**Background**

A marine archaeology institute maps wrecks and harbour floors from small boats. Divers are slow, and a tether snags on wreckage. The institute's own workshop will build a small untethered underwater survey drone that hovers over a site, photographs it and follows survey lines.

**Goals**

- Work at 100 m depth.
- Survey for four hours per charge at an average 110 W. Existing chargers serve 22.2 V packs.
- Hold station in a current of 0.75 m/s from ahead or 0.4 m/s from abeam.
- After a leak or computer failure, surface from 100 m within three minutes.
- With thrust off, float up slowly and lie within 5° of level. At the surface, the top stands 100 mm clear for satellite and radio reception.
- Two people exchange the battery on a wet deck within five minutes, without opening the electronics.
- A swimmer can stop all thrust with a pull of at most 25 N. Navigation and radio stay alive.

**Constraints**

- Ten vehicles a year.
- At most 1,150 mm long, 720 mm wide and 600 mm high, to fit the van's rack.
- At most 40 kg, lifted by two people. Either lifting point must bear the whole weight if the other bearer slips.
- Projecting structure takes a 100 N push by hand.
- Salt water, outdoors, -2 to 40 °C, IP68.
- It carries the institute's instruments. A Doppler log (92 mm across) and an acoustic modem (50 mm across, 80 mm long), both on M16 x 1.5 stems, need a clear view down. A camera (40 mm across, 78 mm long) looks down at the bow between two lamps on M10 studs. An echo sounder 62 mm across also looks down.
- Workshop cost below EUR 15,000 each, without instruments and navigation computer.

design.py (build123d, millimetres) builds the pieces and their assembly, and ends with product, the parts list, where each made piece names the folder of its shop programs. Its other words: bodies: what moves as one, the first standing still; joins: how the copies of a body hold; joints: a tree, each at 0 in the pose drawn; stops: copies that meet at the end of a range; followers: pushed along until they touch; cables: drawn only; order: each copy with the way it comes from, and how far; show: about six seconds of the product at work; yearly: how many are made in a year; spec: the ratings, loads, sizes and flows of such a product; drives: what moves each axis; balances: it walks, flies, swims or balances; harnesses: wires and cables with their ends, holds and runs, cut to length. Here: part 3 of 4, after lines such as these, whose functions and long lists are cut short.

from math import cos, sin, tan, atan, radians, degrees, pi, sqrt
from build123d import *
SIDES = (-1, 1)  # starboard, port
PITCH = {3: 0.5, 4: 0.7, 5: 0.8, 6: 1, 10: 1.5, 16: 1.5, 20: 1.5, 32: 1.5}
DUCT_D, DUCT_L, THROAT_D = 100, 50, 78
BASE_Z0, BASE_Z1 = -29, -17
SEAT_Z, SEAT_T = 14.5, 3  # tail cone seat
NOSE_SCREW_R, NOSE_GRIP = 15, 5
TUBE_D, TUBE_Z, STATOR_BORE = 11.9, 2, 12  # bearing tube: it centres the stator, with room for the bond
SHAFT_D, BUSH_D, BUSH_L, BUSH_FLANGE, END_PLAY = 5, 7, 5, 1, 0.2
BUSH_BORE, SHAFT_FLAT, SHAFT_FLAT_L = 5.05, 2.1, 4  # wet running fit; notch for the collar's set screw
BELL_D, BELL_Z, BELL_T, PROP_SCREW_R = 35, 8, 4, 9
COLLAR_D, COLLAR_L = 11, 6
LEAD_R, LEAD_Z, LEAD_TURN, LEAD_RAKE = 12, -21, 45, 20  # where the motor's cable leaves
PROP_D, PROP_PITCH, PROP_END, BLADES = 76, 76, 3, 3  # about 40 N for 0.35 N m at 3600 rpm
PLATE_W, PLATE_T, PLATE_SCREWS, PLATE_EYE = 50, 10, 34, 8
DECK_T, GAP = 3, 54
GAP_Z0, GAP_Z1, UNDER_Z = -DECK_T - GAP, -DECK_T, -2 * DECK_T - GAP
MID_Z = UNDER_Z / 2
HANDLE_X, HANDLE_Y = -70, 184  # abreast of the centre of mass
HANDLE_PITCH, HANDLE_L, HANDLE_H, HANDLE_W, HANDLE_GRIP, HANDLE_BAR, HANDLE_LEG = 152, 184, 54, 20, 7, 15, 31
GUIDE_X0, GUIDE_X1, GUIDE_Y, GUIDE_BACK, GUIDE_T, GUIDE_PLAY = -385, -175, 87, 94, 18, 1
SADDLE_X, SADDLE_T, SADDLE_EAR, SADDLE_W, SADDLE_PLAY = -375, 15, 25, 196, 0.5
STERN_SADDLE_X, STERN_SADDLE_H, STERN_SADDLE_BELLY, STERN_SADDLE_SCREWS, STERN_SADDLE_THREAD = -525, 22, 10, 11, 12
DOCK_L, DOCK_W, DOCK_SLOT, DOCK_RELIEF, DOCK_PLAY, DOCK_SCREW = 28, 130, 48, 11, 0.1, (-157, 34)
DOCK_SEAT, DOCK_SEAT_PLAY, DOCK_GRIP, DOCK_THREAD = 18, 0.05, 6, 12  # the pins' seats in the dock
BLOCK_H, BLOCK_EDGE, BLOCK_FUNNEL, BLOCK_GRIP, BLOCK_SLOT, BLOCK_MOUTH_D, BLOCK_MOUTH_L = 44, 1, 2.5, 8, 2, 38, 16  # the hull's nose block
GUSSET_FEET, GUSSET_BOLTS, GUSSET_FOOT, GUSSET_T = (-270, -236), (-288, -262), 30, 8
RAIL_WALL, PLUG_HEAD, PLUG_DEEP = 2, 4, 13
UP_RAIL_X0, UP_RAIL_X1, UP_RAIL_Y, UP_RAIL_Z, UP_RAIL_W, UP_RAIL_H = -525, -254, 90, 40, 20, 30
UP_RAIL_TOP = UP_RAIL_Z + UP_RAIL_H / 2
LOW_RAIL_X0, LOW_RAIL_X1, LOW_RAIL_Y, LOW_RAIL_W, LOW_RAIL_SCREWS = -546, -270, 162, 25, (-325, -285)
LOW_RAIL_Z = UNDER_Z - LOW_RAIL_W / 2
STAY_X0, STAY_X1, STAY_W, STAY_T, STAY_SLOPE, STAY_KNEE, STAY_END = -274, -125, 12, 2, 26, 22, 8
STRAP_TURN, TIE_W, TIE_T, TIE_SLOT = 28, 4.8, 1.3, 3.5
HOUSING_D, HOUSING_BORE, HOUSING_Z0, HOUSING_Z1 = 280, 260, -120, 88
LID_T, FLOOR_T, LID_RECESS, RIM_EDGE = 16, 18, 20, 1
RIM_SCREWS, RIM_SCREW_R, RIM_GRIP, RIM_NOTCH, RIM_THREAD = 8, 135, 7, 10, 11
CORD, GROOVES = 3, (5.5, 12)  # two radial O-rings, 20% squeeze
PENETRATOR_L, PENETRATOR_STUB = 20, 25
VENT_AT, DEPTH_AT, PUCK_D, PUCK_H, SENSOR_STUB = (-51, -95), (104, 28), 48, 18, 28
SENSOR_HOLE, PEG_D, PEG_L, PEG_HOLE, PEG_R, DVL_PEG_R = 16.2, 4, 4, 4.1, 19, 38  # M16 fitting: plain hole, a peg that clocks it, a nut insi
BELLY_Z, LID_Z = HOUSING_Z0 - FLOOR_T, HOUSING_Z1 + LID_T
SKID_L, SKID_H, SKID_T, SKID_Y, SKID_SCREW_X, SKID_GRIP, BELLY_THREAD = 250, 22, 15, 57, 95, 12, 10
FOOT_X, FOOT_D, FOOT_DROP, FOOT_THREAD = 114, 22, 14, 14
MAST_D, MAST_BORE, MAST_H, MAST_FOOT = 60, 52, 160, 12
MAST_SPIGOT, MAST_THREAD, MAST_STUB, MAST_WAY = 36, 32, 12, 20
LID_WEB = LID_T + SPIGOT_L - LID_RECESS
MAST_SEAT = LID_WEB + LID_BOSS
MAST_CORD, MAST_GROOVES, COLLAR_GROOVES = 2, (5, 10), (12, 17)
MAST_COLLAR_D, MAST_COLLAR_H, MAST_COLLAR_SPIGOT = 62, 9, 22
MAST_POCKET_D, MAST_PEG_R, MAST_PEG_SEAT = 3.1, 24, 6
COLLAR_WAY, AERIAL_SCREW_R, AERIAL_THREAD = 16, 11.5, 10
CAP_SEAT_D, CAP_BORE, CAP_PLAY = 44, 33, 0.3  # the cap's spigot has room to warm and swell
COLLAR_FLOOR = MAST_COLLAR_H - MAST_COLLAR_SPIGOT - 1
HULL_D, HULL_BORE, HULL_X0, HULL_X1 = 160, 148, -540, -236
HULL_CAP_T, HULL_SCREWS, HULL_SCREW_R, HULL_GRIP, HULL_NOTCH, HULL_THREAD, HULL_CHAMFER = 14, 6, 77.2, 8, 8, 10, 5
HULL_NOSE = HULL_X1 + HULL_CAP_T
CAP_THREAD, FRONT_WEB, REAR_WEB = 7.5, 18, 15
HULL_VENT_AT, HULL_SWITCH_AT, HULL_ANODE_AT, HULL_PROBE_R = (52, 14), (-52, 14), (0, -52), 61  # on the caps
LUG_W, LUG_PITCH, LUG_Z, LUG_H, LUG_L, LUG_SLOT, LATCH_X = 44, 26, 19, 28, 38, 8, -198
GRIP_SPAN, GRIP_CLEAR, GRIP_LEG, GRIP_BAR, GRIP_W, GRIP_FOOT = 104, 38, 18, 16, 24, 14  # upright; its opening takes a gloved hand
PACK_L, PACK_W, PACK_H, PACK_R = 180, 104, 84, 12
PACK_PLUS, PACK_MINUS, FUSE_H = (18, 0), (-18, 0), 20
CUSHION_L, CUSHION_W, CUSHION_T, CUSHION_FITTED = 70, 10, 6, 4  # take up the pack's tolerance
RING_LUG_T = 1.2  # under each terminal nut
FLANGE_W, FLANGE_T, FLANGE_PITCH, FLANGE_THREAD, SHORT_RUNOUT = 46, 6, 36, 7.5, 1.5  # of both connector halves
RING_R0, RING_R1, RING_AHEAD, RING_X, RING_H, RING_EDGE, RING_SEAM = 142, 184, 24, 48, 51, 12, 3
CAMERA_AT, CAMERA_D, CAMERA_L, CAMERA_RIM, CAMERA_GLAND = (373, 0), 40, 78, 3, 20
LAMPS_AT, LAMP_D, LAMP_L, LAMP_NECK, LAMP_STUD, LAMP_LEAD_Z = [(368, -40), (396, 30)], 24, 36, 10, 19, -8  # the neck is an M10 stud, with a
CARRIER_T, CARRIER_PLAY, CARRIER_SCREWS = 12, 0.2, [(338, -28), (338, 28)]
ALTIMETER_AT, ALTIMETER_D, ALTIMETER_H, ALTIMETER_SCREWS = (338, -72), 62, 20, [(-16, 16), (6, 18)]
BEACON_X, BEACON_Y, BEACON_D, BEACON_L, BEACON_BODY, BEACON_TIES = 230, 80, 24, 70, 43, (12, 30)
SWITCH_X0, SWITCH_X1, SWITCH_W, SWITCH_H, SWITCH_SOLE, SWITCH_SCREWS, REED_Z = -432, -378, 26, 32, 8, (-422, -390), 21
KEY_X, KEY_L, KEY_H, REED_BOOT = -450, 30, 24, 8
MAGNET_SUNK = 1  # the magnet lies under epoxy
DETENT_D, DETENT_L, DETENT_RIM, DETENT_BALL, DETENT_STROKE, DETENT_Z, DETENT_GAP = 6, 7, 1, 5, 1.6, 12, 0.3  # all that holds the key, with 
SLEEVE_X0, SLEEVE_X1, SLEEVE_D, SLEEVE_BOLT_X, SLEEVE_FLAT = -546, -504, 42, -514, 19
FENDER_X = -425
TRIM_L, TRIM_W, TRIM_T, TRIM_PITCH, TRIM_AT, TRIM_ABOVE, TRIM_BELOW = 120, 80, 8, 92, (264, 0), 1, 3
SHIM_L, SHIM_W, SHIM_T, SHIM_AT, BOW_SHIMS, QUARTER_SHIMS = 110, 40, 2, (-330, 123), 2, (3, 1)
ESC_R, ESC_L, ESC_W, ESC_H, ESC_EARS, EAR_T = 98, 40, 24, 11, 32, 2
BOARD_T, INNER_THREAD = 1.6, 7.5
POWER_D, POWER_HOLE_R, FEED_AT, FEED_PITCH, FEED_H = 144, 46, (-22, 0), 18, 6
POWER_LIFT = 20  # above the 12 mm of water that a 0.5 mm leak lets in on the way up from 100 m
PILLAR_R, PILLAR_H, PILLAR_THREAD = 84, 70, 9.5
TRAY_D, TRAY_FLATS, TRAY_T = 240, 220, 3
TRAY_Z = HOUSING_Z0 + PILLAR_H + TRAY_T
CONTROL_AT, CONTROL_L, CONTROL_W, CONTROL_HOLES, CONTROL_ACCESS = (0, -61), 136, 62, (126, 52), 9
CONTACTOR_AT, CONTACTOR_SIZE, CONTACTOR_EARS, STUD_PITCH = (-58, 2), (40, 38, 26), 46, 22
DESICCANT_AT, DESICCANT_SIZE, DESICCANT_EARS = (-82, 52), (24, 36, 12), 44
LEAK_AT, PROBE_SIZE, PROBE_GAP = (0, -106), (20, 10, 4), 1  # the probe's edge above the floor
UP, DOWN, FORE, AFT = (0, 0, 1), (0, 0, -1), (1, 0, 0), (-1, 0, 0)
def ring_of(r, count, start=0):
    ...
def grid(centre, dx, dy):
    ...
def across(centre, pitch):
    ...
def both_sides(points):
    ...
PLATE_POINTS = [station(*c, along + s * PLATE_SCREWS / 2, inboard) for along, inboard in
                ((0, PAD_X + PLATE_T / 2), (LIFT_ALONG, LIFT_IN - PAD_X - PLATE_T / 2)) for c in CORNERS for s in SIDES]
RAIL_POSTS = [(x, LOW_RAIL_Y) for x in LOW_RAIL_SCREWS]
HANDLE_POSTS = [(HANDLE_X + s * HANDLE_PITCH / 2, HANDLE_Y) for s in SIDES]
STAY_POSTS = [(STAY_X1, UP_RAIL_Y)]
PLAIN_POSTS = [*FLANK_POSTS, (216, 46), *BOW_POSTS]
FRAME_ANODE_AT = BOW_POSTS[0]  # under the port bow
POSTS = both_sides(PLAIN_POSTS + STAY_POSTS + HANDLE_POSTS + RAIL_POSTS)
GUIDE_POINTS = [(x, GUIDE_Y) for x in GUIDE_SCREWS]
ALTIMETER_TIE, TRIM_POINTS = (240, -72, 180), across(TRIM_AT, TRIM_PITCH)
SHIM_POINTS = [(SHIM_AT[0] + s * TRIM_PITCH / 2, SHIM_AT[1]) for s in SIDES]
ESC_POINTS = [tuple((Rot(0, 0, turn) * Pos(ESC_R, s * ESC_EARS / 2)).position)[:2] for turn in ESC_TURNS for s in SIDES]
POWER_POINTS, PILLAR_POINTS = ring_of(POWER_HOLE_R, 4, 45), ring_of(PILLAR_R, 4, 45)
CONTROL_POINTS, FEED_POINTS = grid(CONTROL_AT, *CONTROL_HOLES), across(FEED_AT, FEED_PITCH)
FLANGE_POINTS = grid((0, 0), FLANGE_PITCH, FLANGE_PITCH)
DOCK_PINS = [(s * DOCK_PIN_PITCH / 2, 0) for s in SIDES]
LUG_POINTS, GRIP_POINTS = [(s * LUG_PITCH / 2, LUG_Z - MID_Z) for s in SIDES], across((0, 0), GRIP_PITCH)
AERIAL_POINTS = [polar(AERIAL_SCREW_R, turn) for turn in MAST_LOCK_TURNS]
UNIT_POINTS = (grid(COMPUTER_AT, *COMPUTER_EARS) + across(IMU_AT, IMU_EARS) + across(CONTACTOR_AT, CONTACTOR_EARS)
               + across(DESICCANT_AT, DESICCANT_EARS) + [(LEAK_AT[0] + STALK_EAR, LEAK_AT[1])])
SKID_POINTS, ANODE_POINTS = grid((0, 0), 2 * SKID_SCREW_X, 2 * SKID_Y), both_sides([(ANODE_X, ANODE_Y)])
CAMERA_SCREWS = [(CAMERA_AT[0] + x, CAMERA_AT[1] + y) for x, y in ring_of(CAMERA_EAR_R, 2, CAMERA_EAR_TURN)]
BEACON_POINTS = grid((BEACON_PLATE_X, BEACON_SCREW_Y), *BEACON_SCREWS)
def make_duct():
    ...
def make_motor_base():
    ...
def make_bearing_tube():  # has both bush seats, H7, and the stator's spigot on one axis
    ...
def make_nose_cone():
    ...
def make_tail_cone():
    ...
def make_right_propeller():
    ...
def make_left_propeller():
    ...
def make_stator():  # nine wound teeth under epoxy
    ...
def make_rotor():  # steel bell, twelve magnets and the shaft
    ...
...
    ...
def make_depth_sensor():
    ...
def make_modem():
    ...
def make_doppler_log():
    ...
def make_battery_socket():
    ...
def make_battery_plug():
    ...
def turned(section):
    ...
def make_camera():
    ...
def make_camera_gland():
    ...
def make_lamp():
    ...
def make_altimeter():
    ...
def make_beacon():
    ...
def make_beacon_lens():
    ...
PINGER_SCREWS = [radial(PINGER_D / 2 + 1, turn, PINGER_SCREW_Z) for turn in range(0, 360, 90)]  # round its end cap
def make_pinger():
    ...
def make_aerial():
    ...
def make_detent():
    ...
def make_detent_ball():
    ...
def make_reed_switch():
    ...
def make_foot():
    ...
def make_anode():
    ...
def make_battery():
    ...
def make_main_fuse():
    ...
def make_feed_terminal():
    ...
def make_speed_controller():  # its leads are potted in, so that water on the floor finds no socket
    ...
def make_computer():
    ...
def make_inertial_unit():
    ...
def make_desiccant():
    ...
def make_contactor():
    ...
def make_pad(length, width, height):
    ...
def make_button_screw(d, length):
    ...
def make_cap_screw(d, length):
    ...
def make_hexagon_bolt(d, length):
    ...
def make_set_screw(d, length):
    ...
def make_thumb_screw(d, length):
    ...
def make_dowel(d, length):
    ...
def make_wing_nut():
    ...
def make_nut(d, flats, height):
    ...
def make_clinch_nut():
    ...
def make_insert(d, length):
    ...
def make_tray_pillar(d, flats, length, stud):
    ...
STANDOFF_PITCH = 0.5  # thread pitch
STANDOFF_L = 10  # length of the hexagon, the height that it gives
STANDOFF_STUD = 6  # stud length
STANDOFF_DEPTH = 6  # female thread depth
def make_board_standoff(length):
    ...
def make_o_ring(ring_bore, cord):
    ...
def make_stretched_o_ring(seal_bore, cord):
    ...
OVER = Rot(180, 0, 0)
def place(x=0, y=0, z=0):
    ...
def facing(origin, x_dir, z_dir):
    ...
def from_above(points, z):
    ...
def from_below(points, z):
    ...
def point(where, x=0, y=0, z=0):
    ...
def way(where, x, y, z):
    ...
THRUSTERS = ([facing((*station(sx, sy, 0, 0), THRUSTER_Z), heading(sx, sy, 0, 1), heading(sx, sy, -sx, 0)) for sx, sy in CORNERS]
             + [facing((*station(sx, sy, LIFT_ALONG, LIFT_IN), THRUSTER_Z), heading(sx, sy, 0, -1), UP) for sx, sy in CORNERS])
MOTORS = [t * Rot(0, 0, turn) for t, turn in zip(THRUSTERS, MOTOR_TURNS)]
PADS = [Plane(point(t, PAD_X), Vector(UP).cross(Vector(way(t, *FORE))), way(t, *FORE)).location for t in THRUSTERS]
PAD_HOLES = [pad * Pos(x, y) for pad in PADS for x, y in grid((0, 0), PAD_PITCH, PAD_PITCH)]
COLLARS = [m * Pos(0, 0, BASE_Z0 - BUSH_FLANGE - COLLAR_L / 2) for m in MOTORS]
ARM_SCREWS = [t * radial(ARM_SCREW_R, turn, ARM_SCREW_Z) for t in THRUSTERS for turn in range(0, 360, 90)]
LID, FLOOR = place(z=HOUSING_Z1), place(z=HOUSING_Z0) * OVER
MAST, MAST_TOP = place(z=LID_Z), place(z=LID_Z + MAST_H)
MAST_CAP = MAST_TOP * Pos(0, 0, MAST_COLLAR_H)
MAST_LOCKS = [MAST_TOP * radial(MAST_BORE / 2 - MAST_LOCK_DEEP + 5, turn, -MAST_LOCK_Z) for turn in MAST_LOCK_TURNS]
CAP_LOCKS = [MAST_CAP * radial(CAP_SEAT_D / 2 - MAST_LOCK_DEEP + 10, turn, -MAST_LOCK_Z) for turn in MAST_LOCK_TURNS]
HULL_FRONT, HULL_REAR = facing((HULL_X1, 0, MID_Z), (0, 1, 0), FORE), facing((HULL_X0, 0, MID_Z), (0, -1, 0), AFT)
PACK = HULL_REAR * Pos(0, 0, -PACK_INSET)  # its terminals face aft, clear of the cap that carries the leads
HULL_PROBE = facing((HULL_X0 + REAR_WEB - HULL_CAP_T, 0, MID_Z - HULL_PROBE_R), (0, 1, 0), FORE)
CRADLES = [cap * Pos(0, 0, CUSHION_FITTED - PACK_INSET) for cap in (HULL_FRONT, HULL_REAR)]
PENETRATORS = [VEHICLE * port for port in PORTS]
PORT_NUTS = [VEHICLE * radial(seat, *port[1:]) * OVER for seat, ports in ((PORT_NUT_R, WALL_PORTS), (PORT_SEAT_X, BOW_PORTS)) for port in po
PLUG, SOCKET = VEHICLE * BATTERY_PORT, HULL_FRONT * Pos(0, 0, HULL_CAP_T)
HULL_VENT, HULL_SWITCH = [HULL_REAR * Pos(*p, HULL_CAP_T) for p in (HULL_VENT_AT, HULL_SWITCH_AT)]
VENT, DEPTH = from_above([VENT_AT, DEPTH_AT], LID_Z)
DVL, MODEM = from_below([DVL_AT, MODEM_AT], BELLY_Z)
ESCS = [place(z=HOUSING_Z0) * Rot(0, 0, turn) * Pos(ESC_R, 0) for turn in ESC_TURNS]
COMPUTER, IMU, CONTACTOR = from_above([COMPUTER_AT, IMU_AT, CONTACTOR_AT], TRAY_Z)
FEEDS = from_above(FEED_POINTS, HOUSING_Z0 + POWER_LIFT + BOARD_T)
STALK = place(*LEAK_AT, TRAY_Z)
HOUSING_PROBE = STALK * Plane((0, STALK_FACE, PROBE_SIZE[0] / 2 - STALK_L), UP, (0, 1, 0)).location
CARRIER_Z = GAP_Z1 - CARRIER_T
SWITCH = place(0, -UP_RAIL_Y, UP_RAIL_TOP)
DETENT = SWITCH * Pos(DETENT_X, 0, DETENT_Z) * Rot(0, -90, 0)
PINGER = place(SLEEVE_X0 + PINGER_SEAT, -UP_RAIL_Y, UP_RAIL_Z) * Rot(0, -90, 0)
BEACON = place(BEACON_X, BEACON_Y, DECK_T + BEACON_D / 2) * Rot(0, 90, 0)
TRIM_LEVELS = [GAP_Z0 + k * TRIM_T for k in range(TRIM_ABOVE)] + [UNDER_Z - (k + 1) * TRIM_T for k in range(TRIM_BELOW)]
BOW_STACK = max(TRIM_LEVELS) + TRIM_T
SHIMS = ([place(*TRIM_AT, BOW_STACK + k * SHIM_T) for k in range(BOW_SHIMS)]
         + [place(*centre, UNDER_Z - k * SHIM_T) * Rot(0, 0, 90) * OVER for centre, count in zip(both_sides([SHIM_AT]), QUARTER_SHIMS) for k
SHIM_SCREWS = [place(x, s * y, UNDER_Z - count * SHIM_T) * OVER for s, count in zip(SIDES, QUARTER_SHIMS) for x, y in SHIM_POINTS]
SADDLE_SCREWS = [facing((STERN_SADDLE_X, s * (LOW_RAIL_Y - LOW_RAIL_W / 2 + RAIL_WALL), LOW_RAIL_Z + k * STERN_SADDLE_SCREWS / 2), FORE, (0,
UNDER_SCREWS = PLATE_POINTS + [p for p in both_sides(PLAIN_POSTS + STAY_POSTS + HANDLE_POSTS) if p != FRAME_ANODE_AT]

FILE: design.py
TOP_SCREWS = PLATE_POINTS + both_sides(PLAIN_POSTS + RAIL_POSTS)
# Radial O-rings are stretched 1.5 to 2.5% onto the roots of their grooves
HOUSING_SEAL, HULL_SEAL, MAST_SEAL, COLLAR_SEAL, CAP_SEAL = (250, CORD), (140, CORD), (32, MAST_CORD), (48, MAST_CORD), (40, MAST_CORD)

if __name__ == "__main__":
    def each(piece, places):
        return [where * piece for where in places]

    assembly = Compound(children=[
        place(z=UNDER_Z) * make_lower_deck(),  # Lower deck-1
        place(z=GAP_Z1) * make_upper_deck(),  # Upper deck-1
        *each(make_deck_post(), from_above(POSTS, GAP_Z0)),  # Deck post
        *each(make_thruster_plate(), PADS),  # Thruster plate
        *each(make_hull_guide(), [facing((0, s * GUIDE_BACK, MID_Z), FORE, (0, -s, 0)) for s in SIDES]),  # Hull guide
        facing((SADDLE_X - SADDLE_T / 2, 0, MID_Z), (0, 1, 0), FORE) * make_hull_saddle(),  # Hull saddle-1
        facing((STERN_SADDLE_X - SADDLE_T / 2, 0, MID_Z), (0, 1, 0), FORE) * make_stern_saddle(),  # Stern saddle-1
        *each(make_button_screw(4, 12), SADDLE_SCREWS),  # Saddle screw
        PLUG * make_hull_dock(),  # Hull dock-1
        *each(make_upper_rail(), from_above(both_sides([(0, UP_RAIL_Y)]), UP_RAIL_Z)),  # Upper rail
        *each(make_lower_rail(), from_above(both_sides([(0, LOW_RAIL_Y)]), LOW_RAIL_Z)),  # Lower rail
        *each(make_upper_rail_core(), from_above(both_sides([(0, UP_RAIL_Y)]), UP_RAIL_Z)),  # Upper rail core
        *each(make_lower_rail_core(), from_above(both_sides([(0, LOW_RAIL_Y)]), LOW_RAIL_Z)),  # Lower rail core
        place(UP_RAIL_X0, UP_RAIL_Y, UP_RAIL_Z) * make_rail_plug(UP_RAIL_W, UP_RAIL_H),  # Upper rail plug-1
        *each(make_rail_plug(LOW_RAIL_W, LOW_RAIL_W), from_above(both_sides([(LOW_RAIL_X0, LOW_RAIL_Y)]), LOW_RAIL_Z)),  # Lower rail plug
        place(y=-GUSSET_Y) * make_starboard_gusset(),  # Starboard gusset-1
        place(y=GUSSET_Y) * make_port_gusset(),  # Port gusset-1
        *each(make_rail_stay(), from_above(both_sides([(STAY_X0, UP_RAIL_Y)]), UP_RAIL_TOP)),  # Rail stay
        *each(make_handle(), from_above(both_sides([(HANDLE_X, HANDLE_Y)]), 0)),  # Handle
        *each(make_trim_weight(), [place(*TRIM_AT, z) for z in TRIM_LEVELS]),  # Trim weight
        *each(make_trim_shim(), SHIMS),  # Trim shim
        *each(make_button_screw(5, 25), SHIM_SCREWS),  # Shim screw

        place() * make_lower_ring_float(),  # Lower ring float-1
        place(z=RING_H) * make_upper_ring_float(),  # Upper ring float-1
        *each(make_float_strap(), [place() * Rot(0, 0, s * STRAP_TURN) for s in SIDES]),  # Float strap
        place(z=GAP_Z0) * make_starboard_flank_float(),  # Starboard flank float-1
        place(z=GAP_Z0) * make_port_flank_float(),  # Port flank float-1
        *each(make_bow_float(), [place(z=GAP_Z1) * OVER, place(z=GAP_Z0)]),  # Bow float
        *each(make_stern_float(), [place(z=GAP_Z1) * OVER, place(z=GAP_Z0)]),  # Stern float

        *each(make_duct(), THRUSTERS),  # Duct
        *each(make_tail_cone(), THRUSTERS),  # Tail cone
        *each(make_motor_base(), MOTORS),  # Motor base
        *each(make_bearing_tube(), MOTORS),  # Bearing tube
        *each(make_nose_cone(), MOTORS),  # Nose cone
        *each(make_stator(), MOTORS),  # Motor stator
        *each(make_rotor(), MOTORS),  # Motor rotor
        *each(make_right_propeller(), MOTORS[0::2]),  # Right propeller
        *each(make_left_propeller(), MOTORS[1::2]),  # Left propeller
        *each(make_bush(), [m * end for m in MOTORS for end in (Pos(0, 0, TUBE_Z), Pos(0, 0, BASE_Z0) * OVER)]),  # Shaft bush
        *each(make_shaft_collar(), COLLARS),  # Shaft collar
        *each(make_set_screw(3, 3), [c * radial(SHAFT_FLAT + 3, -90, 0) for c in COLLARS]),  # Collar set screw
        *each(make_button_screw(3, 6), [m * Pos(s * PROP_SCREW_R, 0, BELL_Z + PROP_END) for m in MOTORS for s in SIDES]),  # Hub screw
        *each(make_button_screw(2.9, 13), [m * Pos(*p, BASE_Z0 - NOSE_GRIP) * OVER for m in MOTORS for p in ring_of(NOSE_SCREW_R, 2, LEAD_TURN + 90)]),  # Nose screw
        *each(make_button_screw(2.9, 9.5), ARM_SCREWS + [t * Pos(0, 0, DUCT_L / 2 - SEAT_T) * OVER for t in THRUSTERS]),  # Duct screw
        *each(make_insert(3, 6), PAD_HOLES),  # Pad insert
        *each(make_button_screw(3, 16), [hole * Pos(0, 0, PLATE_T) for hole in PAD_HOLES]),  # Pad screw

        place() * make_housing_tube(),  # Housing tube-1
        LID * make_housing_lid(),  # Housing lid-1
        FLOOR * make_housing_floor(),  # Housing floor-1

        *each(make_stretched_o_ring(HOUSING_BORE, CORD), [cover * Pos(0, 0, -z) for cover in (FLOOR, LID) for z in GROOVES]),  # Housing O-ring
        *each(make_cap_screw(4, 16), [cover * Pos(*p, RIM_GRIP) for cover in (FLOOR, LID) for p in ring_of(RIM_SCREW_R, RIM_SCREWS)]),  # Rim screw
        *each(make_penetrator(), PENETRATORS),  # Penetrator
        *each(make_nut(10, 16, 5), PORT_NUTS + [p * Pos(0, 0, -REAR_WEB) * OVER for p in (HULL_VENT, HULL_SWITCH)]),  # Penetrator nut
        place(z=MID_Z) * make_bow_port_seat(),  # Bow port seat-1
        *each(make_o_ring(*PORT_SEAL), [p * Pos(0, 0, 0.4 * PORT_SEAL[1]) for p in (*PENETRATORS, HULL_VENT, HULL_SWITCH)]),  # Penetrator O-ring
        VENT * make_vent_valve(),  # Vent valve-1
        VENT * Pos(0, 0, PUCK_H) * make_vent_plug(),  # Vent plug-1
        DEPTH * make_depth_sensor(),  # Depth sensor-1
        DVL * make_doppler_log(),  # Doppler log-1
        MODEM * make_modem(),  # Acoustic modem-1
        SOCKET * make_battery_socket(),  # Supply socket-1
        *each(make_o_ring(*SENSOR_SEAL), [p * Pos(0, 0, 0.4 * SENSOR_SEAL[1]) for p in (VENT, DEPTH, DVL, MODEM)]),  # Fitting O-ring
        *each(make_nut(16, 24, 8), [p * Pos(0, 0, -web) * OVER for p, web in ((VENT, LID_WEB), (DEPTH, LID_WEB), (DVL, FLOOR_T), (MODEM, FLOOR_T))]),  # Fitting nut
        *each(make_o_ring(*FLANGE_SEAL), [p * Pos(0, 0, 0.4 * FLANGE_SEAL[1]) for p in (PLUG, SOCKET)]),  # Flange O-ring
        *each(make_cap_screw(4, 12), [half * Pos(*p, FLANGE_T) for half in (PLUG, SOCKET) for p in FLANGE_POINTS]),  # Flange screw
        *each(make_skid(), [facing((0, s * SKID_Y + SKID_T / 2, BELLY_Z), FORE, (0, -1, 0)) for s in SIDES]),  # Skid
        *each(make_foot(), from_above(grid((0, 0), 2 * FOOT_X, 2 * SKID_Y), BELLY_Z - SKID_H)),  # Skid buffer
        *each(make_anode(), from_below(ANODE_POINTS, BELLY_Z) + [SOCKET * Pos(*HULL_ANODE_AT), place(*FRAME_ANODE_AT, UNDER_Z) * OVER]),  # Anode
        place(*FRAME_ANODE_AT, UNDER_Z - SKID_GRIP) * OVER * make_cap_screw(5, 25),  # Anode screw-1

        MAST * make_mast_tube(),  # Mast tube-1
        MAST * Pos(MAST_PEG_R, 0, -MAST_PEG_SEAT) * make_dowel(PEG_D, MAST_PEG_SEAT + PEG_L),  # Mast dowel-1
        *each(make_stretched_o_ring(MAST_SPIGOT, MAST_CORD), [MAST * Pos(0, 0, -z) for z in MAST_GROOVES]),  # Mast O-ring
        MAST * Pos(0, 0, -MAST_SEAT) * OVER * make_nut(MAST_THREAD, 41, 7),  # Mast nut-1
        MAST_TOP * make_mast_collar(),  # Mast collar-1
        *each(make_stretched_o_ring(MAST_BORE, MAST_CORD), [MAST_TOP * Pos(0, 0, -z) for z in COLLAR_GROOVES]),  # Collar O-ring
        *each(make_set_screw(3, 5), MAST_LOCKS),  # Mast set screw
        MAST_CAP * make_mast_cap(),  # Mast cap-1
        *each(make_stretched_o_ring(CAP_SEAT_D, MAST_CORD), [MAST_CAP * Pos(0, 0, -z) for z in COLLAR_GROOVES]),  # Cap O-ring
        *each(make_set_screw(3, 10), CAP_LOCKS),  # Cap set screw
        MAST_TOP * Pos(0, 0, COLLAR_FLOOR) * make_aerial(),  # Aerial-1
        *each(make_button_screw(3, 16), [MAST_TOP * Pos(*p, -MAST_COLLAR_SPIGOT) * OVER for p in AERIAL_POINTS]),  # Aerial screw

        HULL_REAR * OVER * make_hull_tube(),  # Hull tube-1
        HULL_FRONT * make_hull_front_cap(),  # Hull front cap-1
        HULL_REAR * make_hull_rear_cap(),  # Hull rear cap-1
        *each(make_stretched_o_ring(HULL_BORE, CORD), [cap * Pos(0, 0, -z) for cap in (HULL_FRONT, HULL_REAR) for z in GROOVES]),  # Hull O-ring
        *each(make_cap_screw(3, 16), [cap * Pos(*p, HULL_GRIP) for cap in (HULL_FRONT, HULL_REAR) for p in ring_of(HULL_SCREW_R, HULL_SCREWS)]),  # Hull screw
        *each(make_battery_cradle(), CRADLES),  # Battery cradle
        *each(make_pad(CUSHION_L, CUSHION_W, CUSHION_T), [c * Pos(*p) * OVER for c in CRADLES for p in across((0, 0), PACK_H - CUSHION_W)]),  # Pack cushion
        PACK * make_battery(),  # Battery-1
        PACK * Pos(*PACK_PLUS) * make_main_fuse(),  # Main fuse-1
        PLUG * make_battery_plug(),  # Supply plug-1
        HULL_VENT * make_hull_vent(),  # Hull vent-1
        HULL_SWITCH * make_main_switch(),  # Main switch-1
        SOCKET * make_hull_nose_block(),  # Hull nose block-1
        *each(make_dock_pin(), [PLUG * Pos(*p, DOCK_L) for p in DOCK_PINS]),  # Dock pin
        *each(make_button_screw(5, 16), [PLUG * Pos(*p, DOCK_L - DOCK_SEAT - DOCK_GRIP) * OVER for p in DOCK_PINS] + [SOCKET * Pos(*p, BLOCK_GRIP) for p in DOCK_PINS]),  # Dock screw
        HULL_REAR * Pos(0, 0, HULL_CAP_T) * make_hull_grip(),  # Hull grip-1
        place(HULL_NOSE) * make_hull_lug(),  # Hull lug-1
        place(LATCH_X, 0, DECK_T) * make_thumb_screw(5, 10),  # Hull thumb screw-1
        *each(make_clinch_nut(), [place(LATCH_X, 0, GAP_Z1) * OVER, *from_above(both_sides(SHIM_POINTS), GAP_Z0), *from_below(BEACON_POINTS, GAP_Z1)]),  # Clinch nut

        *each(make_speed_controller(), ESCS),  # Speed controller
        place(z=HOUSING_Z0 + POWER_LIFT) * make_power_board(),  # Power board-1
        *each(make_feed_terminal(), FEEDS),  # Feed terminal
        *each(make_tray_pillar(4, 7, PILLAR_H, 8), from_above(PILLAR_POINTS, HOUSING_Z0)),  # Tray pillar
        place(z=TRAY_Z - TRAY_T) * make_tray(),  # Tray-1
        *each(make_button_screw(4, 10), from_above(PILLAR_POINTS, TRAY_Z)),  # Tray screw
        place(*CONTROL_AT, TRAY_Z + STANDOFF_L) * make_control_board(),  # Control board-1
        *each(make_board_standoff(POWER_LIFT), from_above(POWER_POINTS, HOUSING_Z0)),  # Power standoff
        *each(make_board_standoff(STANDOFF_L), from_above(CONTROL_POINTS, TRAY_Z)),  # Board standoff
        *each(make_button_screw(3, 6), from_above(POWER_POINTS, HOUSING_Z0 + POWER_LIFT + BOARD_T) + from_above(CONTROL_POINTS, TRAY_Z + STANDOFF_L + BOARD_T)
              + from_above(UNIT_POINTS, TRAY_Z + EAR_T)),  # Unit screw
        *each(make_button_screw(3, 8), from_above(ESC_POINTS, HOUSING_Z0 + EAR_T)),  # Floor screw
        COMPUTER * make_computer(),  # Computer-1
        IMU * make_inertial_unit(),  # Inertial unit-1
        CONTACTOR * make_contactor(),  # Contactor-1
        *each(make_nut(5, 8, 6.2), [PACK * Pos(*p, FUSE_H + RING_LUG_T) for p in (PACK_PLUS, PACK_MINUS)]
              + [CONTACTOR * Pos(*p, CONTACTOR_SIZE[2] + RING_LUG_T) for p in grid((0, 0), STUD_PITCH, STUD_PITCH)]
              + [feed * Pos(0, 0, FEED_H + RING_LUG_T) for feed in FEEDS]),  # Terminal nut
        STALK * make_probe_stalk(),  # Probe stalk-1
        *each(make_pad(*PROBE_SIZE), [HOUSING_PROBE, HULL_PROBE]),  # Leak probe
        place(*DESICCANT_AT, TRAY_Z) * make_desiccant(),  # Desiccant-1

        place(z=CARRIER_Z) * make_bow_carrier(),  # Bow carrier-1
        place(*CAMERA_AT, GAP_Z1) * make_camera(),  # Camera-1
        place(*CAMERA_AT, GAP_Z1) * make_camera_gland(),  # Camera gland-1
        *each(make_lamp(), from_above(LAMPS_AT, CARRIER_Z)),  # Lamp
        *each(make_nut(10, 16, 5), from_above(LAMPS_AT, GAP_Z1)),  # Lamp nut
        *each(make_button_screw(4, 16), from_above(CAMERA_SCREWS, GAP_Z1 + CAMERA_RIM)),  # Camera screw
        place(*ALTIMETER_AT, UNDER_Z) * make_altimeter(),  # Altimeter-1
        place() * make_beacon_plate(),  # Beacon plate-1
        *each(make_button_screw(5, 10), from_above(BEACON_POINTS, DECK_T)),  # Beacon screw
        BEACON * make_beacon(),  # Beacon-1
        BEACON * make_beacon_lens(),  # Beacon lens-1
        *each(make_beacon_tie(), [place(BEACON_X + x, BEACON_Y, DECK_T + BEACON_D / 2) * Rot(0, 0, 90) for x in BEACON_TIES]),  # Beacon tie
        SWITCH * make_switch_housing(),  # Switch housing-1
        SWITCH * Pos(SWITCH_X1, 0, REED_Z) * Rot(0, -90, 0) * make_reed_switch(),  # Stop switch-1
        DETENT * make_detent(),  # Key detent-1
        DETENT * make_detent_ball(),  # Key detent ball-1
        SWITCH * Pos(KEY_X, 0, SWITCH_SOLE) * make_magnet_key(),  # Magnet key-1
        SWITCH * Pos(KEY_X + KEY_L / 2 - MAGNET_SUNK, 0, REED_Z) * Rot(0, -90, 0) * turned([(5, 0), (5, 5)]),  # Key magnet-1
        *each(make_insert(4, 6), [SWITCH * Pos(x, 0) * OVER for x in SWITCH_SCREWS]),  # Switch insert
        *each(make_button_screw(4, 8), [SWITCH * Pos(x, 0, -RAIL_WALL) * OVER for x in SWITCH_SCREWS]),  # Switch screw
        place(0, -UP_RAIL_Y, UP_RAIL_Z) * make_pinger_sleeve(),  # Pinger sleeve-1
        PINGER * make_pinger(),  # Pinger-1
        *each(make_button_screw(4, 8), [PINGER * seat for seat in PINGER_SCREWS]),  # Pinger screw
        place(FENDER_X, -LOW_RAIL_Y, UNDER_Z) * make_rail_fender(),  # Rail fender-1
        place(FENDER_X, -LOW_RAIL_Y, UNDER_Z) * Rot(0, 0, 90) * make_fender_tie(),  # Fender tie-1

        *each(make_button_screw(5, 12), from_below(UNDER_SCREWS, UNDER_Z) + from_above(TOP_SCREWS, 0)
              + [place(*ALTIMETER_AT, GAP_Z0) * Pos(*p) for p in ALTIMETER_SCREWS]),  # Deck screw
        *each(make_button_screw(5, 16), from_below(both_sides(GUIDE_POINTS[1:]), UNDER_Z) + from_above(both_sides(GUIDE_POINTS[::3]), 0)
              + from_above(both_sides(STAY_POSTS), STAY_T) + from_below(both_sides([DOCK_SCREW]), UNDER_Z) + from_above(both_sides([DOCK_SCREW]), 0)),  # Guide screw
        *each(make_button_screw(5, 25), from_above(both_sides(GUIDE_POINTS[1:3]), GUSSET_T)),  # Gusset screw
        *each(make_button_screw(5, 14), from_above(CARRIER_SCREWS, 0)),  # Carrier screw
        *each(make_hexagon_bolt(5, 60), from_below(TRIM_POINTS, min(TRIM_LEVELS))),  # Trim bolt
        *each(make_button_screw(5, 40), from_below(both_sides(RAIL_POSTS), UNDER_Z - LOW_RAIL_W) + from_below(both_sides(GUIDE_POINTS[:1]), UNDER_Z - SADDLE_EAR)
              + from_above(both_sides([(STAY_X0, UP_RAIL_Y)]), UP_RAIL_TOP + STAY_T)),  # Rail screw
        *each(make_button_screw(5, 35), [facing((x, s * GUSSET_Y, UP_RAIL_Z), FORE, (0, s, 0)) for s in SIDES for x in GUSSET_BOLTS]),  # Gusset bolt
        place(SLEEVE_BOLT_X, -UP_RAIL_Y, UP_RAIL_Z - SLEEVE_FLAT) * OVER * make_cap_screw(5, 45),  # Sleeve bolt-1
        place(SLEEVE_BOLT_X, -UP_RAIL_Y, UP_RAIL_Z + SLEEVE_FLAT) * make_wing_nut(),  # Sleeve nut-1
        *each(make_nut(5, 8, 6.2), [facing((x, s * (UP_RAIL_Y - UP_RAIL_W / 2), UP_RAIL_Z), FORE, (0, -s, 0)) for s in SIDES for x in GUSSET_BOLTS]
              + from_below(both_sides([(STAY_X0, UP_RAIL_Y)]), UP_RAIL_TOP - UP_RAIL_H)
              + from_above(TRIM_POINTS, BOW_STACK + BOW_SHIMS * SHIM_T)),  # Lock nut
        *each(make_cap_screw(5, 20), from_above(both_sides(HANDLE_POSTS), HANDLE_GRIP) + from_below(SKID_POINTS + ANODE_POINTS, BELLY_Z - SKID_GRIP)
              + [HULL_REAR * Pos(*p, HULL_CAP_T + GRIP_FOOT) for p in GRIP_POINTS] + [SOCKET * Pos(*HULL_ANODE_AT, SKID_GRIP)]),  # Socket screw
        *each(make_button_screw(5, 10), [SOCKET * Pos(*p, DECK_T) for p in LUG_POINTS]),  # Lug screw
    ])


# ---------------------------------------------------------------- product

ALLOY, SHEET, ACETAL, STAINLESS = "aluminium 6061-T6", "aluminium 5052-H32", "acetal (POM)", "stainless steel 316"
BLACK, BLACK_ANODISED, CLEAR_ANODISED, WHITE = "black plastic", "black anodised", "aluminium", "#e9ecf0 plastic"
MOTOR = "flooded brushless outrunner motor 2816, 220 KV, 22.2 V 12 A, sensorless, epoxy potted, shaft 5"
MADE = [
    (SHEET, BLACK_ANODISED, ["Lower deck", "Upper deck", "Beacon plate"]),
    (SHEET, CLEAR_ANODISED, ["Rail stay", "Hull lug", "Tray"]),
    (ALLOY, BLACK_ANODISED, ["Deck post", "Starboard gusset", "Port gusset", "Housing tube", "Housing floor", "Mast collar"]),
    ("aluminium 6063-T6", BLACK_ANODISED, ["Upper rail", "Lower rail"]),
    (ALLOY, "dark grey anodised", ["Housing lid"]),
    (ALLOY, CLEAR_ANODISED, ["Thruster plate", "Bow port seat", "Mast tube", "Hull tube", "Hull front cap", "Hull rear cap"]),
    (STAINLESS, "stainless steel", ["Bearing tube", "Dock pin"]),
    (STAINLESS, "black paint", ["Trim weight", "Trim shim"]),
    (ACETAL, BLACK, ["Hull guide", "Hull saddle", "Stern saddle", "Hull dock", "Hull nose block", "Skid", "Bow carrier"]),
    ("acrylic", "clear", ["Mast cap"]),
    ("foam", WHITE, ["Lower ring float", "Upper ring float", "Starboard flank float", "Port flank float", "Bow float", "Stern float"]),
    ("PA12", BLACK, ["Duct", "Tail cone", "Motor base", "Nose cone", "Handle", "Hull grip", "Battery cradle", "Probe stalk", "Upper rail core", "Lower rail core"]),
    ("PA12", "#2f6fd0 plastic", ["Right propeller", "Left propeller"]),
    ("PA12", "white plastic", ["Switch housing", "Magnet key", "Rail fender"]),
    ("PA12", "#d8323c plastic", ["Pinger sleeve"]),
    ("FR4", "green", ["Power board", "Control board"]),
]
FASTENERS = {
    "Deck screw": "ISO7380 M5x12", "Guide screw": "ISO7380 M5x16", "Rail screw": "ISO7380 M5x40", "Gusset bolt": "ISO7380 M5x35",
    "Gusset screw": "ISO7380 M5x25", "Carrier screw": "ISO7380 M5x14", "Floor screw": "ISO7380 M3x8", "Penetrator nut": "ISO4035 M10", "Terminal nut": "ISO7040 M5",
    "Trim bolt": "ISO4017 M5x60", "Lug screw": "ISO7380 M5x10", "Sleeve bolt": "ISO4762 M5x45", "Socket screw": "ISO4762 M5x20", "Lock nut": "ISO7040 M5", "Clinch nut": "CLINCH M5",
    "Rim screw": "ISO4762 M4x16", "Hull screw": "ISO4762 M3x16", "Switch screw": "ISO7380 M4x8", "Tray screw": "ISO7380 M4x10",
    "Unit screw": "ISO7380 M3x6", "Pad screw": "ISO7380 M3x16", "Hub screw": "ISO7380 M3x6", "Nose screw": "TAPPING 2.9x13",
    "Duct screw": "TAPPING 2.9x9.5", "Collar set screw": "ISO4026 M3x3", "Mast set screw": "ISO4026 M3x5",
    "Saddle screw": "ISO7380 M4x12", "Shim screw": "ISO7380 M5x25", "Flange screw": "ISO4762 M4x12", "Anode screw": "ISO4762 M5x25", "Pinger screw": "ISO7380 M4x8",
    "Fitting nut": "ISO4035 M16x1.5", "Lamp nut": "ISO4035 M10", "Camera screw": "ISO7380 M4x16", "Dock screw": "ISO7380 M5x16", "Aerial screw": "ISO7380 M3x16",
    "Mast dowel": "ISO2338 4x10", "Sleeve nut": "DIN315 M5", "Beacon screw": "ISO7380 M5x10",
}
# Housing, hull and frame each have their anodes. The seats of anodes, deck screws and cover screws are left bare, so that these bond the pieces;
# the thread lock keeps the sea out of the threads.
# Screws into acetal take a thread lock for plastics; those in the anodes go in dry, to conduct; those with lock nuts need none
LOCKED = {"fitted_with": "medium thread lock"}
SEALS = {"Housing O-ring": HOUSING_SEAL, "Hull O-ring": HULL_SEAL, "Mast O-ring": MAST_SEAL, "Collar O-ring": COLLAR_SEAL,
         "Penetrator O-ring": PORT_SEAL, "Fitting O-ring": SENSOR_SEAL, "Cap O-ring": CAP_SEAL, "Flange O-ring": FLANGE_SEAL}


def thread(male, d, z0, z1, x=0, y=0):
    return {"male": male, "d": d, "pitch": PITCH[d], "from": [x, y, z0], "to": [x, y, z1]}


def unit(name, material, finish, grams, *threads, **more):
    return {"bought": name, "material": material, "finish": finish, "grams": grams, **({"threads": list(threads)} if threads else {}), **more}


SENSOR_THREAD, PORT_THREAD = thread(True, 16, 0, -SENSOR_STUB), thread(True, 10, 0, -PENETRATOR_STUB)
GRADES = {"foam": {"grade": "rigid closed-cell PVC subsea foam, 200 kg/m3, hydraulic crush point 3 MPa"}}
CAMERA = "subsea survey camera, 100 Mbit Ethernet, supply 10-30 V 3 W on a pair of its own, sealed to 300 m"
STROBE = "self-contained subsea recovery strobe, sealed to 300 m"
PLUNGER = "smooth ball plunger 6 x 7 with collar, stainless, 6 to 12 N"
PIECES = {
    **{name: {"folder": name.lower().replace(" ", "_"), "material": material, "finish": finish, **GRADES.get(material, {})} for material, finish, names in MADE for name in names},
    **{name: {"bought": size, "material": STAINLESS, "finish": "stainless steel", **(LOCKED if size.startswith(("ISO7380", "ISO4762", "ISO4026", "ISO4035")) else {})}
       for name, size in FASTENERS.items()},
    **{name: {"bought": f"ORING {d}x{cord}", "material": "rubber NBR"} for name, (d, cord) in SEALS.items()},
    "Pad insert": {"bought": "INSERT M3x6", "material": STAINLESS, "finish": "stainless steel"},
    "Switch insert": {"bought": "INSERT M4x6", "material": STAINLESS, "finish": "stainless steel"},
    "Key magnet": {"bought": "MAGNET 10x5"},
    "Motor stator": unit(MOTOR, "copper on silicon steel, epoxy", "copper", 58),
    "Motor rotor": unit(MOTOR, "stainless steel, coated magnets", "stainless steel", 72,
                        *[thread(False, 3, BELL_Z, BELL_Z - BELL_T, s * PROP_SCREW_R) for s in SIDES]),
    "Shaft bush": unit("flanged plain bush 5 x 7 x 5, flange 11, PEEK, for running under water", "filled PEEK with solid lubricant", "dark grey plastic", 0.22),
    "Shaft collar": unit("shaft collar 5 x 11 x 6, A4", STAINLESS, "stainless steel", 3.4,
                         {"male": False, "d": 3, "pitch": PITCH[3], "from": [0, -COLLAR_D / 2, 0], "to": [0, -SHAFT_D / 2, 0]}),
    "Penetrator": unit("potted cable penetrator M10 x 25, 300 m", ALLOY, BLACK_ANODISED, 13, PORT_THREAD),
    "Hull vent": unit("vacuum test and relief vent M10 x 25, 300 m", ALLOY, BLACK_ANODISED, 12, PORT_THREAD),
    "Main switch": unit("subsea rotary on-off switch M10 x 25, 5 A 26 V, 300 m", ALLOY, BLACK_ANODISED, 18, PORT_THREAD),
    "Vent valve": unit("vacuum test and relief valve, 300 m, M16x1.5 with locating peg", ALLOY, "dark grey anodised", 90, SENSOR_THREAD, thread(False, 10, PUCK_H, PUCK_H - 11)),
    "Vent plug": unit("vent plug M10 with its seal", ALLOY, "#8c2f45 paint", 12, thread(True, 10, 0, -8)),
    "Depth sensor": unit("subsea pressure sensor 30 bar, I2C, 5 V, M16x1.5 with locating peg", ALLOY, "dark grey anodised", 95, SENSOR_THREAD),
    "Doppler log": unit("subsea Doppler velocity log 1 MHz, 10-30 V 4 W, 300 m, M16x1.5 with locating peg", ALLOY, BLACK_ANODISED, 290, SENSOR_THREAD),
    "Acoustic modem": unit("subsea acoustic modem 24-32 kHz, 9-28 V 6 W, 300 m, M16x1.5 with locating peg", ALLOY, BLACK_ANODISED, 340, SENSOR_THREAD),
    "Supply socket": unit("wet-mate flange socket, separate contacts 2 x 100 A + 2 x 10 A + 5 signal, 300 m", ALLOY, BLACK_ANODISED, 125),
    "Supply plug": unit("wet-mate flange plug, separate pins 2 x 100 A + 2 x 10 A + 5 signal with a short pilot pin, 300 m", ALLOY, BLACK_ANODISED, 185),
    "Skid buffer": unit("stud buffer 22, M5 x 12, A4 stud", "PA6", BLACK, 7, thread(True, 5, 0, FOOT_THREAD - 2)),
    "Anode": unit("zinc anode 26 x 31, bolt-on", "zinc", "dark grey", 100),
    "Mast nut": unit("lock nut M32x1.5, 41 across flats", ALLOY, CLEAR_ANODISED, 12, thread(False, MAST_THREAD, 0, 7)),
    "Aerial": unit("GNSS and Wi-Fi aerial module with compass and status light, USB, 5 V 1 W", "ceramic", "white plastic", 30,
                   *[thread(False, 3, 0, AERIAL_THREAD, *p) for p in AERIAL_POINTS]),
    "Battery": unit("lithium-ion battery pack 6S 22.2 V 24 Ah, with thermistor, 7.5 A fused auxiliary outlet and BMS protection 100 A "
                    "that switches both outlets (on-off and pilot inputs) and reports current, charge and temperature on a serial port",
                    "lithium-ion cells", "#2a62b8 plastic", 2800, thread(False, 5, 0, -10, *PACK_PLUS), thread(True, 5, FUSE_H, FUSE_H + 8, *PACK_MINUS)),
    "Pack cushion": unit("self-adhesive EPDM foam strip 10 x 6, 70 long", "foam", BLACK, 0.6),
    "Main fuse": unit("terminal fuse 50 A 58 V, slow, M5", "ceramic", "#c0281e plastic", 22, thread(True, 5, 0, -8), thread(True, 5, FUSE_H, FUSE_H + 8)),
    "Hull thumb screw": unit("knurled thumb screw DIN 464 M5 x 10, A4, with a nylon locking patch", STAINLESS, "stainless steel", 16, thread(True, 5, 0, -10)),
    "Key detent": unit(PLUNGER, STAINLESS, "stainless steel", 0.6),
    "Key detent ball": unit(PLUNGER, STAINLESS, "stainless steel", 0.5),
    "Cap set screw": unit("set screw M3 x 10, black nylon", "PA6", BLACK, 0.08, thread(True, 3, 0, -10)),
    "Feed terminal": unit("solder-in board terminal with M5 stud, 85 A, tinned brass", "brass", "tin", 6, thread(True, 5, FEED_H, FEED_H + 8)),
    "Speed controller": unit("reversible sensorless brushless speed controller (ESC) 30 A 26 V, 50 mA at idle, potted with its leads in an aluminium case", ALLOY, "#2a62b8 paint", 28),
    "Tray pillar": unit("male-female hexagon standoff M4 x 70 + 8, 7 across flats, brass", "brass", "brass", 25,
                        thread(True, 4, 0, -8), thread(False, 4, PILLAR_H, PILLAR_H - 8)),
    **{name: unit(f"male-female hexagon standoff M3 x {length} + 6, 5.5 across flats, brass", "brass", "brass", grams,
                  thread(True, 3, -1.5 * STANDOFF_PITCH, -STANDOFF_STUD), thread(False, 3, length, length - STANDOFF_DEPTH))
       for name, length, grams in (("Board standoff", STANDOFF_L, 2.23), ("Power standoff", POWER_LIFT, 4.45))},
    "Computer": unit("fanless navigation computer with recorder SSD, Ethernet, USB and six serial ports, 9-36 V 15 W", ALLOY, "dark grey anodised", 380),
    "Inertial unit": unit("inertial unit (IMU), USB, 5 V 0.5 W", ALLOY, "#e07820 paint", 55),
    "Contactor": unit("DC contactor 100 A, normally open, coil 24 V 3 W, with return busbar, M5 studs", "PBT-GF30 V0", BLACK, 110,
                      *[thread(True, 5, CONTACTOR_SIZE[2], CONTACTOR_SIZE[2] + 8, *p) for p in grid((0, 0), STUD_PITCH, STUD_PITCH)]),
    "Leak probe": unit("leak probe, self-adhesive", "FR4", "white plastic", 1),
    "Desiccant": unit("silica gel cartridge with screw ears", "PC", "white plastic", 10),
    "Camera": unit(CAMERA, ALLOY, BLACK_ANODISED, 180),
    "Camera gland": unit(CAMERA, STAINLESS, "stainless steel", 10),
    "Lamp": unit("subsea LED lamp 10-28 V 10 W, sealed to 300 m, M10 stud", ALLOY, "#e4e68c paint", 45, thread(True, 10, 0, LAMP_STUD)),
    "Altimeter": unit("subsea echo sounder 115 kHz, 9-28 V 1 W, sealed to 300 m", ALLOY, BLACK_ANODISED, 110,
                      *[thread(False, 5, 0, -11, *p) for p in ALTIMETER_SCREWS]),
    "Stop switch": unit("potted reed switch, normally open, 1 A 100 V, sealed to 300 m", "PA6", "white plastic", 5),
    "Beacon": unit(STROBE, "PC", "#2348d8 plastic", 38),
    "Beacon lens": unit(STROBE, "PC", "clear", 7),
    "Pinger": unit("self-contained subsea locator pinger 37.5 kHz, sealed to 300 m", ALLOY, BLACK_ANODISED, 105,
                   *[{"male": False, "d": 4, "pitch": PITCH[4], "from": point(seat), "to": point(seat, z=-10)} for seat in PINGER_SCREWS]),
    "Float strap": unit("cable tie 4.8 x 430, nylon, 220 N", "pa66", BLACK, 2.6, flexible=True),
    "Beacon tie": unit("cable tie 4.8 x 200, nylon, 220 N", "pa66", "#e8456a plastic", 1.4, flexible=True),
    "Fender tie": unit("cable tie 9 x 500, nylon, 780 N", "pa66", "#f0603c plastic", 2.5, flexible=True),
    "Upper rail plug": unit("ribbed tube plug 30 x 20", "LDPE", BLACK, 3),
    "Lower rail plug": unit("ribbed tube plug 25 x 25", "LDPE", BLACK, 3),
}


def copies(piece, first, count=1):
    return [f"{piece}-{n}" for n in range(first, first + count)]


def put(names, side=None, travel=40):
    return {"put": [names] if isinstance(names, str) else names, **({"from": list(side), "travel": travel} if side else {})}


def tied(names):
    return {"put": names, "in_place": "tied"}


def propeller(k):
    return f"{('Right', 'Left')[k % 2]} propeller-{k // 2 + 1}"

def thruster_steps(k):
    n, t = k + 1, THRUSTERS[k]
    tail, nose, pad = way(t, *UP), way(t, *DOWN), way(t, *FORE)
    return [
        {"group": f"duct {n}", "steps": [
            put(f"Duct-{n}"), put(copies("Pad insert", 4 * k + 1, 4), pad), put(f"Tail cone-{n}", tail), put(f"Duct screw-{len(ARM_SCREWS) + n}", nose, 70)]},
        {"group": f"thruster {n}", "steps": [
            put(f"Motor base-{n}"), put(f"Bearing tube-{n}", tail), put(f"Shaft bush-{2 * k + 1}", tail), put(f"Shaft bush-{2 * k + 2}", nose),
            put([f"Motor stator-{n}", f"Motor rotor-{n}"], tail, 60), put(f"Shaft collar-{n}", nose), put(f"Collar set screw-{n}", way(MOTORS[k], 0, -1, 0), 60),
            put(propeller(k), tail), put(copies("Hub screw", 2 * k + 1, 2), tail), put(f"Nose cone-{n}", nose), put(copies("Nose screw", 2 * k + 1, 2), nose, 50),
            put(f"@duct {n}", tail, 60), *[put(f"Duct screw-{4 * k + j + 1}", way(ARM_SCREWS[4 * k + j], *UP)) for j in range(4)],
            put(f"Thruster plate-{n}", pad), put(copies("Pad screw", 4 * k + 1, 4), pad)]},
    ]


def rail_steps(k):
    n = k + 1
    return [put(f"Upper rail-{n}"), put(f"Upper rail core-{n}", FORE, 50), put(f"Rail stay-{n}", UP), put(f"Rail screw-{7 + k}", UP, 50), put(f"Lock nut-{5 + k}", DOWN)]


ORDER = [
    *[step for k in range(8) for step in thruster_steps(k)],
    {"group": "power board", "steps": [put("Power board-1"), put(copies("Feed terminal", 1, 2), UP)]},
    {"group": "floor", "steps": [
        put("Housing floor-1"), put(copies("Housing O-ring", 1, 2), UP), put(copies("Fitting O-ring", 3, 2), DOWN), put(["Doppler log-1", "Acoustic modem-1"], DOWN),
        put(copies("Fitting nut", 3, 2), UP), put(copies("Speed controller", 1, 8), UP), put(copies("Floor screw", 1, 16), UP), put(copies("Power standoff", 1, 4), UP),
        put("@power board", UP), put(copies("Unit screw", 1, 4), UP), put(copies("Terminal nut", 7, 2), UP), put(copies("Tray pillar", 1, 4), UP)]},
    {"group": "tray", "steps": [
        put("Tray-1"), put(copies("Board standoff", 1, 4), UP), put(["Control board-1", "Computer-1", "Inertial unit-1", "Contactor-1", "Desiccant-1"], UP),
        put(copies("Unit screw", 5, 14), UP, 60)]},
    {"group": "probe", "steps": [put("Probe stalk-1"), put("Leak probe-1", (0, 1, 0))]},
    {"group": "dock", "steps": [put("Hull dock-1"), put(copies("Dock pin", 1, 2), AFT), put(copies("Dock screw", 1, 2), FORE)]},
    {"group": "housing", "steps": [
        put("Housing tube-1"), put("Flange O-ring-1", AFT), put("Supply plug-1", AFT), put(copies("Flange screw", 1, 4), AFT, 70), put("@dock", AFT, 70),
        put(copies("Penetrator O-ring", 11, 3), FORE), put(copies("Penetrator", 11, 3), FORE), put("Bow port seat-1", AFT), put(copies("Penetrator nut", 11, 3), AFT)]},
    {"group": "mast cap", "steps": [put("Mast cap-1"), put(copies("Cap O-ring", 1, 2), DOWN)]},
    {"group": "mast", "steps": [
        put("Mast collar-1"), put("Aerial-1", UP), put(copies("Aerial screw", 1, 3), DOWN), put("@mast cap", UP, 60),
        *[put(f"Cap set screw-{k + 1}", way(lock, *UP)) for k, lock in enumerate(CAP_LOCKS)],
        put(copies("Collar O-ring", 1, 2), DOWN), put("Mast tube-1", DOWN),
        *[put(f"Mast set screw-{k + 1}", way(lock, *UP)) for k, lock in enumerate(MAST_LOCKS)], put(copies("Mast O-ring", 1, 2), DOWN)]},
    {"group": "lid", "steps": [
        put("Housing lid-1"), put("Mast dowel-1", UP), put(copies("Housing O-ring", 3, 2), DOWN), put(copies("Fitting O-ring", 1, 2), UP), put(["Vent valve-1", "Depth sensor-1"], UP),
        put(copies("Fitting nut", 1, 2), DOWN), put("Vent plug-1", UP), put("@mast", UP, 60), put("Mast nut-1", DOWN)]},
    *[{"group": f"cradle {n}", "steps": [put(f"Battery cradle-{n}"), put(copies("Pack cushion", 2 * n - 1, 2), side)]} for n, side in ((1, AFT), (2, FORE))],
    {"group": "pack", "steps": [put("Battery-1"), put("Main fuse-1", AFT), put("@cradle 1", FORE), put("@cradle 2", AFT, 60)]},
    {"group": "front cap", "steps": [
        put("Hull front cap-1"), put(copies("Hull O-ring", 1, 2), AFT), put("Flange O-ring-2", FORE), put("Supply socket-1", FORE), put(copies("Flange screw", 5, 4), FORE, 60),
        put(["Hull lug-1", "Anode-3", "Hull nose block-1"], FORE, 70), put(copies("Lug screw", 1, 2) + copies("Dock screw", 3, 2) + ["Socket screw-13"], FORE, 70)]},
    {"group": "rear cap", "steps": [
        put("Hull rear cap-1"), put(copies("Hull O-ring", 3, 2), FORE), put(copies("Penetrator O-ring", len(PORTS) + 1, 2), AFT), put(["Hull vent-1", "Main switch-1"], AFT),
        put(copies("Penetrator nut", len(PORTS) + 1, 2) + ["Leak probe-2"], FORE), put("Hull grip-1", AFT), put(copies("Socket screw", 11, 2), AFT, 50)]},
    {"group": "hull", "steps": [
        put("@front cap"), put("@pack", AFT), put(copies("Terminal nut", 1, 2), AFT, 60), put("Hull tube-1", AFT, 310), put(copies("Hull screw", 1, 6), FORE, 100),
        put("@rear cap", AFT), put(copies("Hull screw", 7, 6), AFT)]},
    {"group": "switch", "steps": [
        put("Switch housing-1"), put(copies("Switch insert", 1, 2), DOWN), put("Stop switch-1", FORE, 60),
        {"put": ["Key detent-1", "Key detent ball-1"], "path": [[-10, 0, 0], [0, 0, 40]]}]},
    {"group": "key", "steps": [put("Magnet key-1"), put("Key magnet-1", FORE)]},
    {"group": "starboard rail", "steps": [
        *rail_steps(0), put("@switch", UP), put(copies("Switch screw", 1, 2), DOWN, 50), put("Pinger sleeve-1", AFT), put("Sleeve bolt-1", DOWN, 60),
        put("Sleeve nut-1", UP), put("Pinger-1", AFT), *[put(f"Pinger screw-{k + 1}", way(PINGER * seat, *UP)) for k, seat in enumerate(PINGER_SCREWS)]]},
    {"group": "port rail", "steps": [*rail_steps(1), put("Upper rail plug-1", AFT)]},
    *[{"group": f"lower rail {n}", "steps": [put(f"Lower rail-{n}"), put(f"Lower rail core-{n}", FORE, 70)]} for n in (1, 2)],
    {"group": "lower rails", "steps": [  # the saddle's screws go in at the rails' open ends
        put("Stern saddle-1"), *[put(f"@lower rail {k + 1}", (0, s, 0)) for k, s in enumerate(SIDES)],
        *[{"put": copies("Saddle screw", 2 * k + 1, 2), "path": [[0, s * 15, 0], [-40, 0, 0]]} for k, s in enumerate(SIDES)], put(copies("Lower rail plug", 1, 2), AFT)]},
    {"group": "beacon", "steps": [put("Beacon plate-1"), put(["Beacon-1", "Beacon lens-1"], UP), tied(copies("Beacon tie", 1, 2))]},
    {"group": "upper deck", "steps": [  # the straps' heads lie under the deck, and are pulled tight at the bench
        put("Upper deck-1"), put(["Clinch nut-1", *copies("Clinch nut", 6, 4)], DOWN), put("Bow carrier-1", DOWN), put(copies("Carrier screw", 1, 2), UP),
        put("Lower ring float-1", UP), put("Upper ring float-1", UP), tied(copies("Float strap", 1, 2))]},

    # Frame
    put("Lower deck-1"), put(copies("Clinch nut", 2, 4), UP), put(copies("Deck post", 1, len(POSTS)) + copies("Hull guide", 1, 2), UP),
    *[put(f"@thruster {k + 1}", UP, 130) for k in range(8)],
    put(copies("Deck screw", 1, len(UNDER_SCREWS)) + copies("Guide screw", 1, 6), DOWN, 60),
    put(["Hull saddle-1", "Altimeter-1", "Anode-4"], DOWN, 70), put("@lower rails", DOWN, 70), put(copies("Rail screw", 1, 6) + ["Anode screw-1"], DOWN, 80),
    put(copies("Deck screw", len(UNDER_SCREWS + TOP_SCREWS) + 1, 2), UP, 80),
    *[put(f"Trim weight-{k + 1}", UP if z > UNDER_Z else DOWN, 80) for k, z in enumerate(TRIM_LEVELS)],
    *[put(f"Trim shim-{k + 1}", way(shim, *UP), 80) for k, shim in enumerate(SHIMS)],
    put(copies("Trim bolt", 1, 2) + copies("Shim screw", 1, 4), DOWN, 70), put(copies("Lock nut", 7, 2), UP, 80),
    put("@housing", UP, 150), put(copies("Guide screw", 13, 2), DOWN, 80),
    *[put(f"{piece}-{k + 1}", way(port, *UP), 28) for k, port in enumerate(PENETRATORS[:9]) for piece in ("Penetrator O-ring", "Penetrator")],
    put(["Starboard flank float-1", "Port flank float-1", *copies("Bow float", 1, 2), *copies("Stern float", 1, 2)], UP, 160),
    put("@upper deck", UP, 120), put(copies("Deck screw", len(UNDER_SCREWS) + 1, len(TOP_SCREWS)) + copies("Guide screw", 7, 4) + copies("Guide screw", 15, 2), UP, 110),
    put(copies("Handle", 1, 2) + ["Starboard gusset-1", "Port gusset-1"], UP), put(copies("Socket screw", 1, 4) + copies("Gusset screw", 1, 4), UP, 70),
    put("@starboard rail", UP, 100), put("@port rail", UP, 100), put(copies("Guide screw", 11, 2), UP, 110),
    *[step for k, s in enumerate(SIDES) for step in (put(copies("Gusset bolt", 2 * k + 1, 2), (0, s, 0)), put(copies("Lock nut", 2 * k + 1, 2), (0, -s, 0)))],
    put("Penetrator O-ring-10", AFT), put("Penetrator-10", AFT),
    *[put(f"Penetrator nut-{k + 1}", way(nut, *UP)) for k, nut in enumerate(PORT_NUTS[:len(WALL_PORTS)])],
    # Instruments and electronics
    put(["Camera-1", "Camera gland-1"], UP, 100), put(copies("Lamp", 1, 2), DOWN, 70), put(copies("Lamp nut", 1, 2) + copies("Camera screw", 1, 2), UP),
    put("@floor", DOWN, 100), put(copies("Rim screw", 1, 8), DOWN),
    put("@tray", UP, 160), put(copies("Tray screw", 1, 4), UP, 160), put("@probe", UP, 220), put("Unit screw-19", UP, 160),
    put(copies("Terminal nut", 3, 4), UP, 160), put("@lid", UP, 60), put(copies("Rim screw", 9, 8), UP),
    put(copies("Skid", 1, 2) + copies("Anode", 1, 2), DOWN), put(copies("Socket screw", 5, 6) + copies("Skid buffer", 1, 4), DOWN, 50),
    # Fittings and the battery
    put("@beacon", UP), put(copies("Beacon screw", 1, 4), UP), put("Rail fender-1", UP), tied(["Fender tie-1"]),
    put("@hull", AFT, 460), put("Hull thumb screw-1", UP, 60), {**put("@key", (0, -1, 0)), "aside": {"Key detent ball-1": [DETENT_STROKE, 0, 0]}},
]
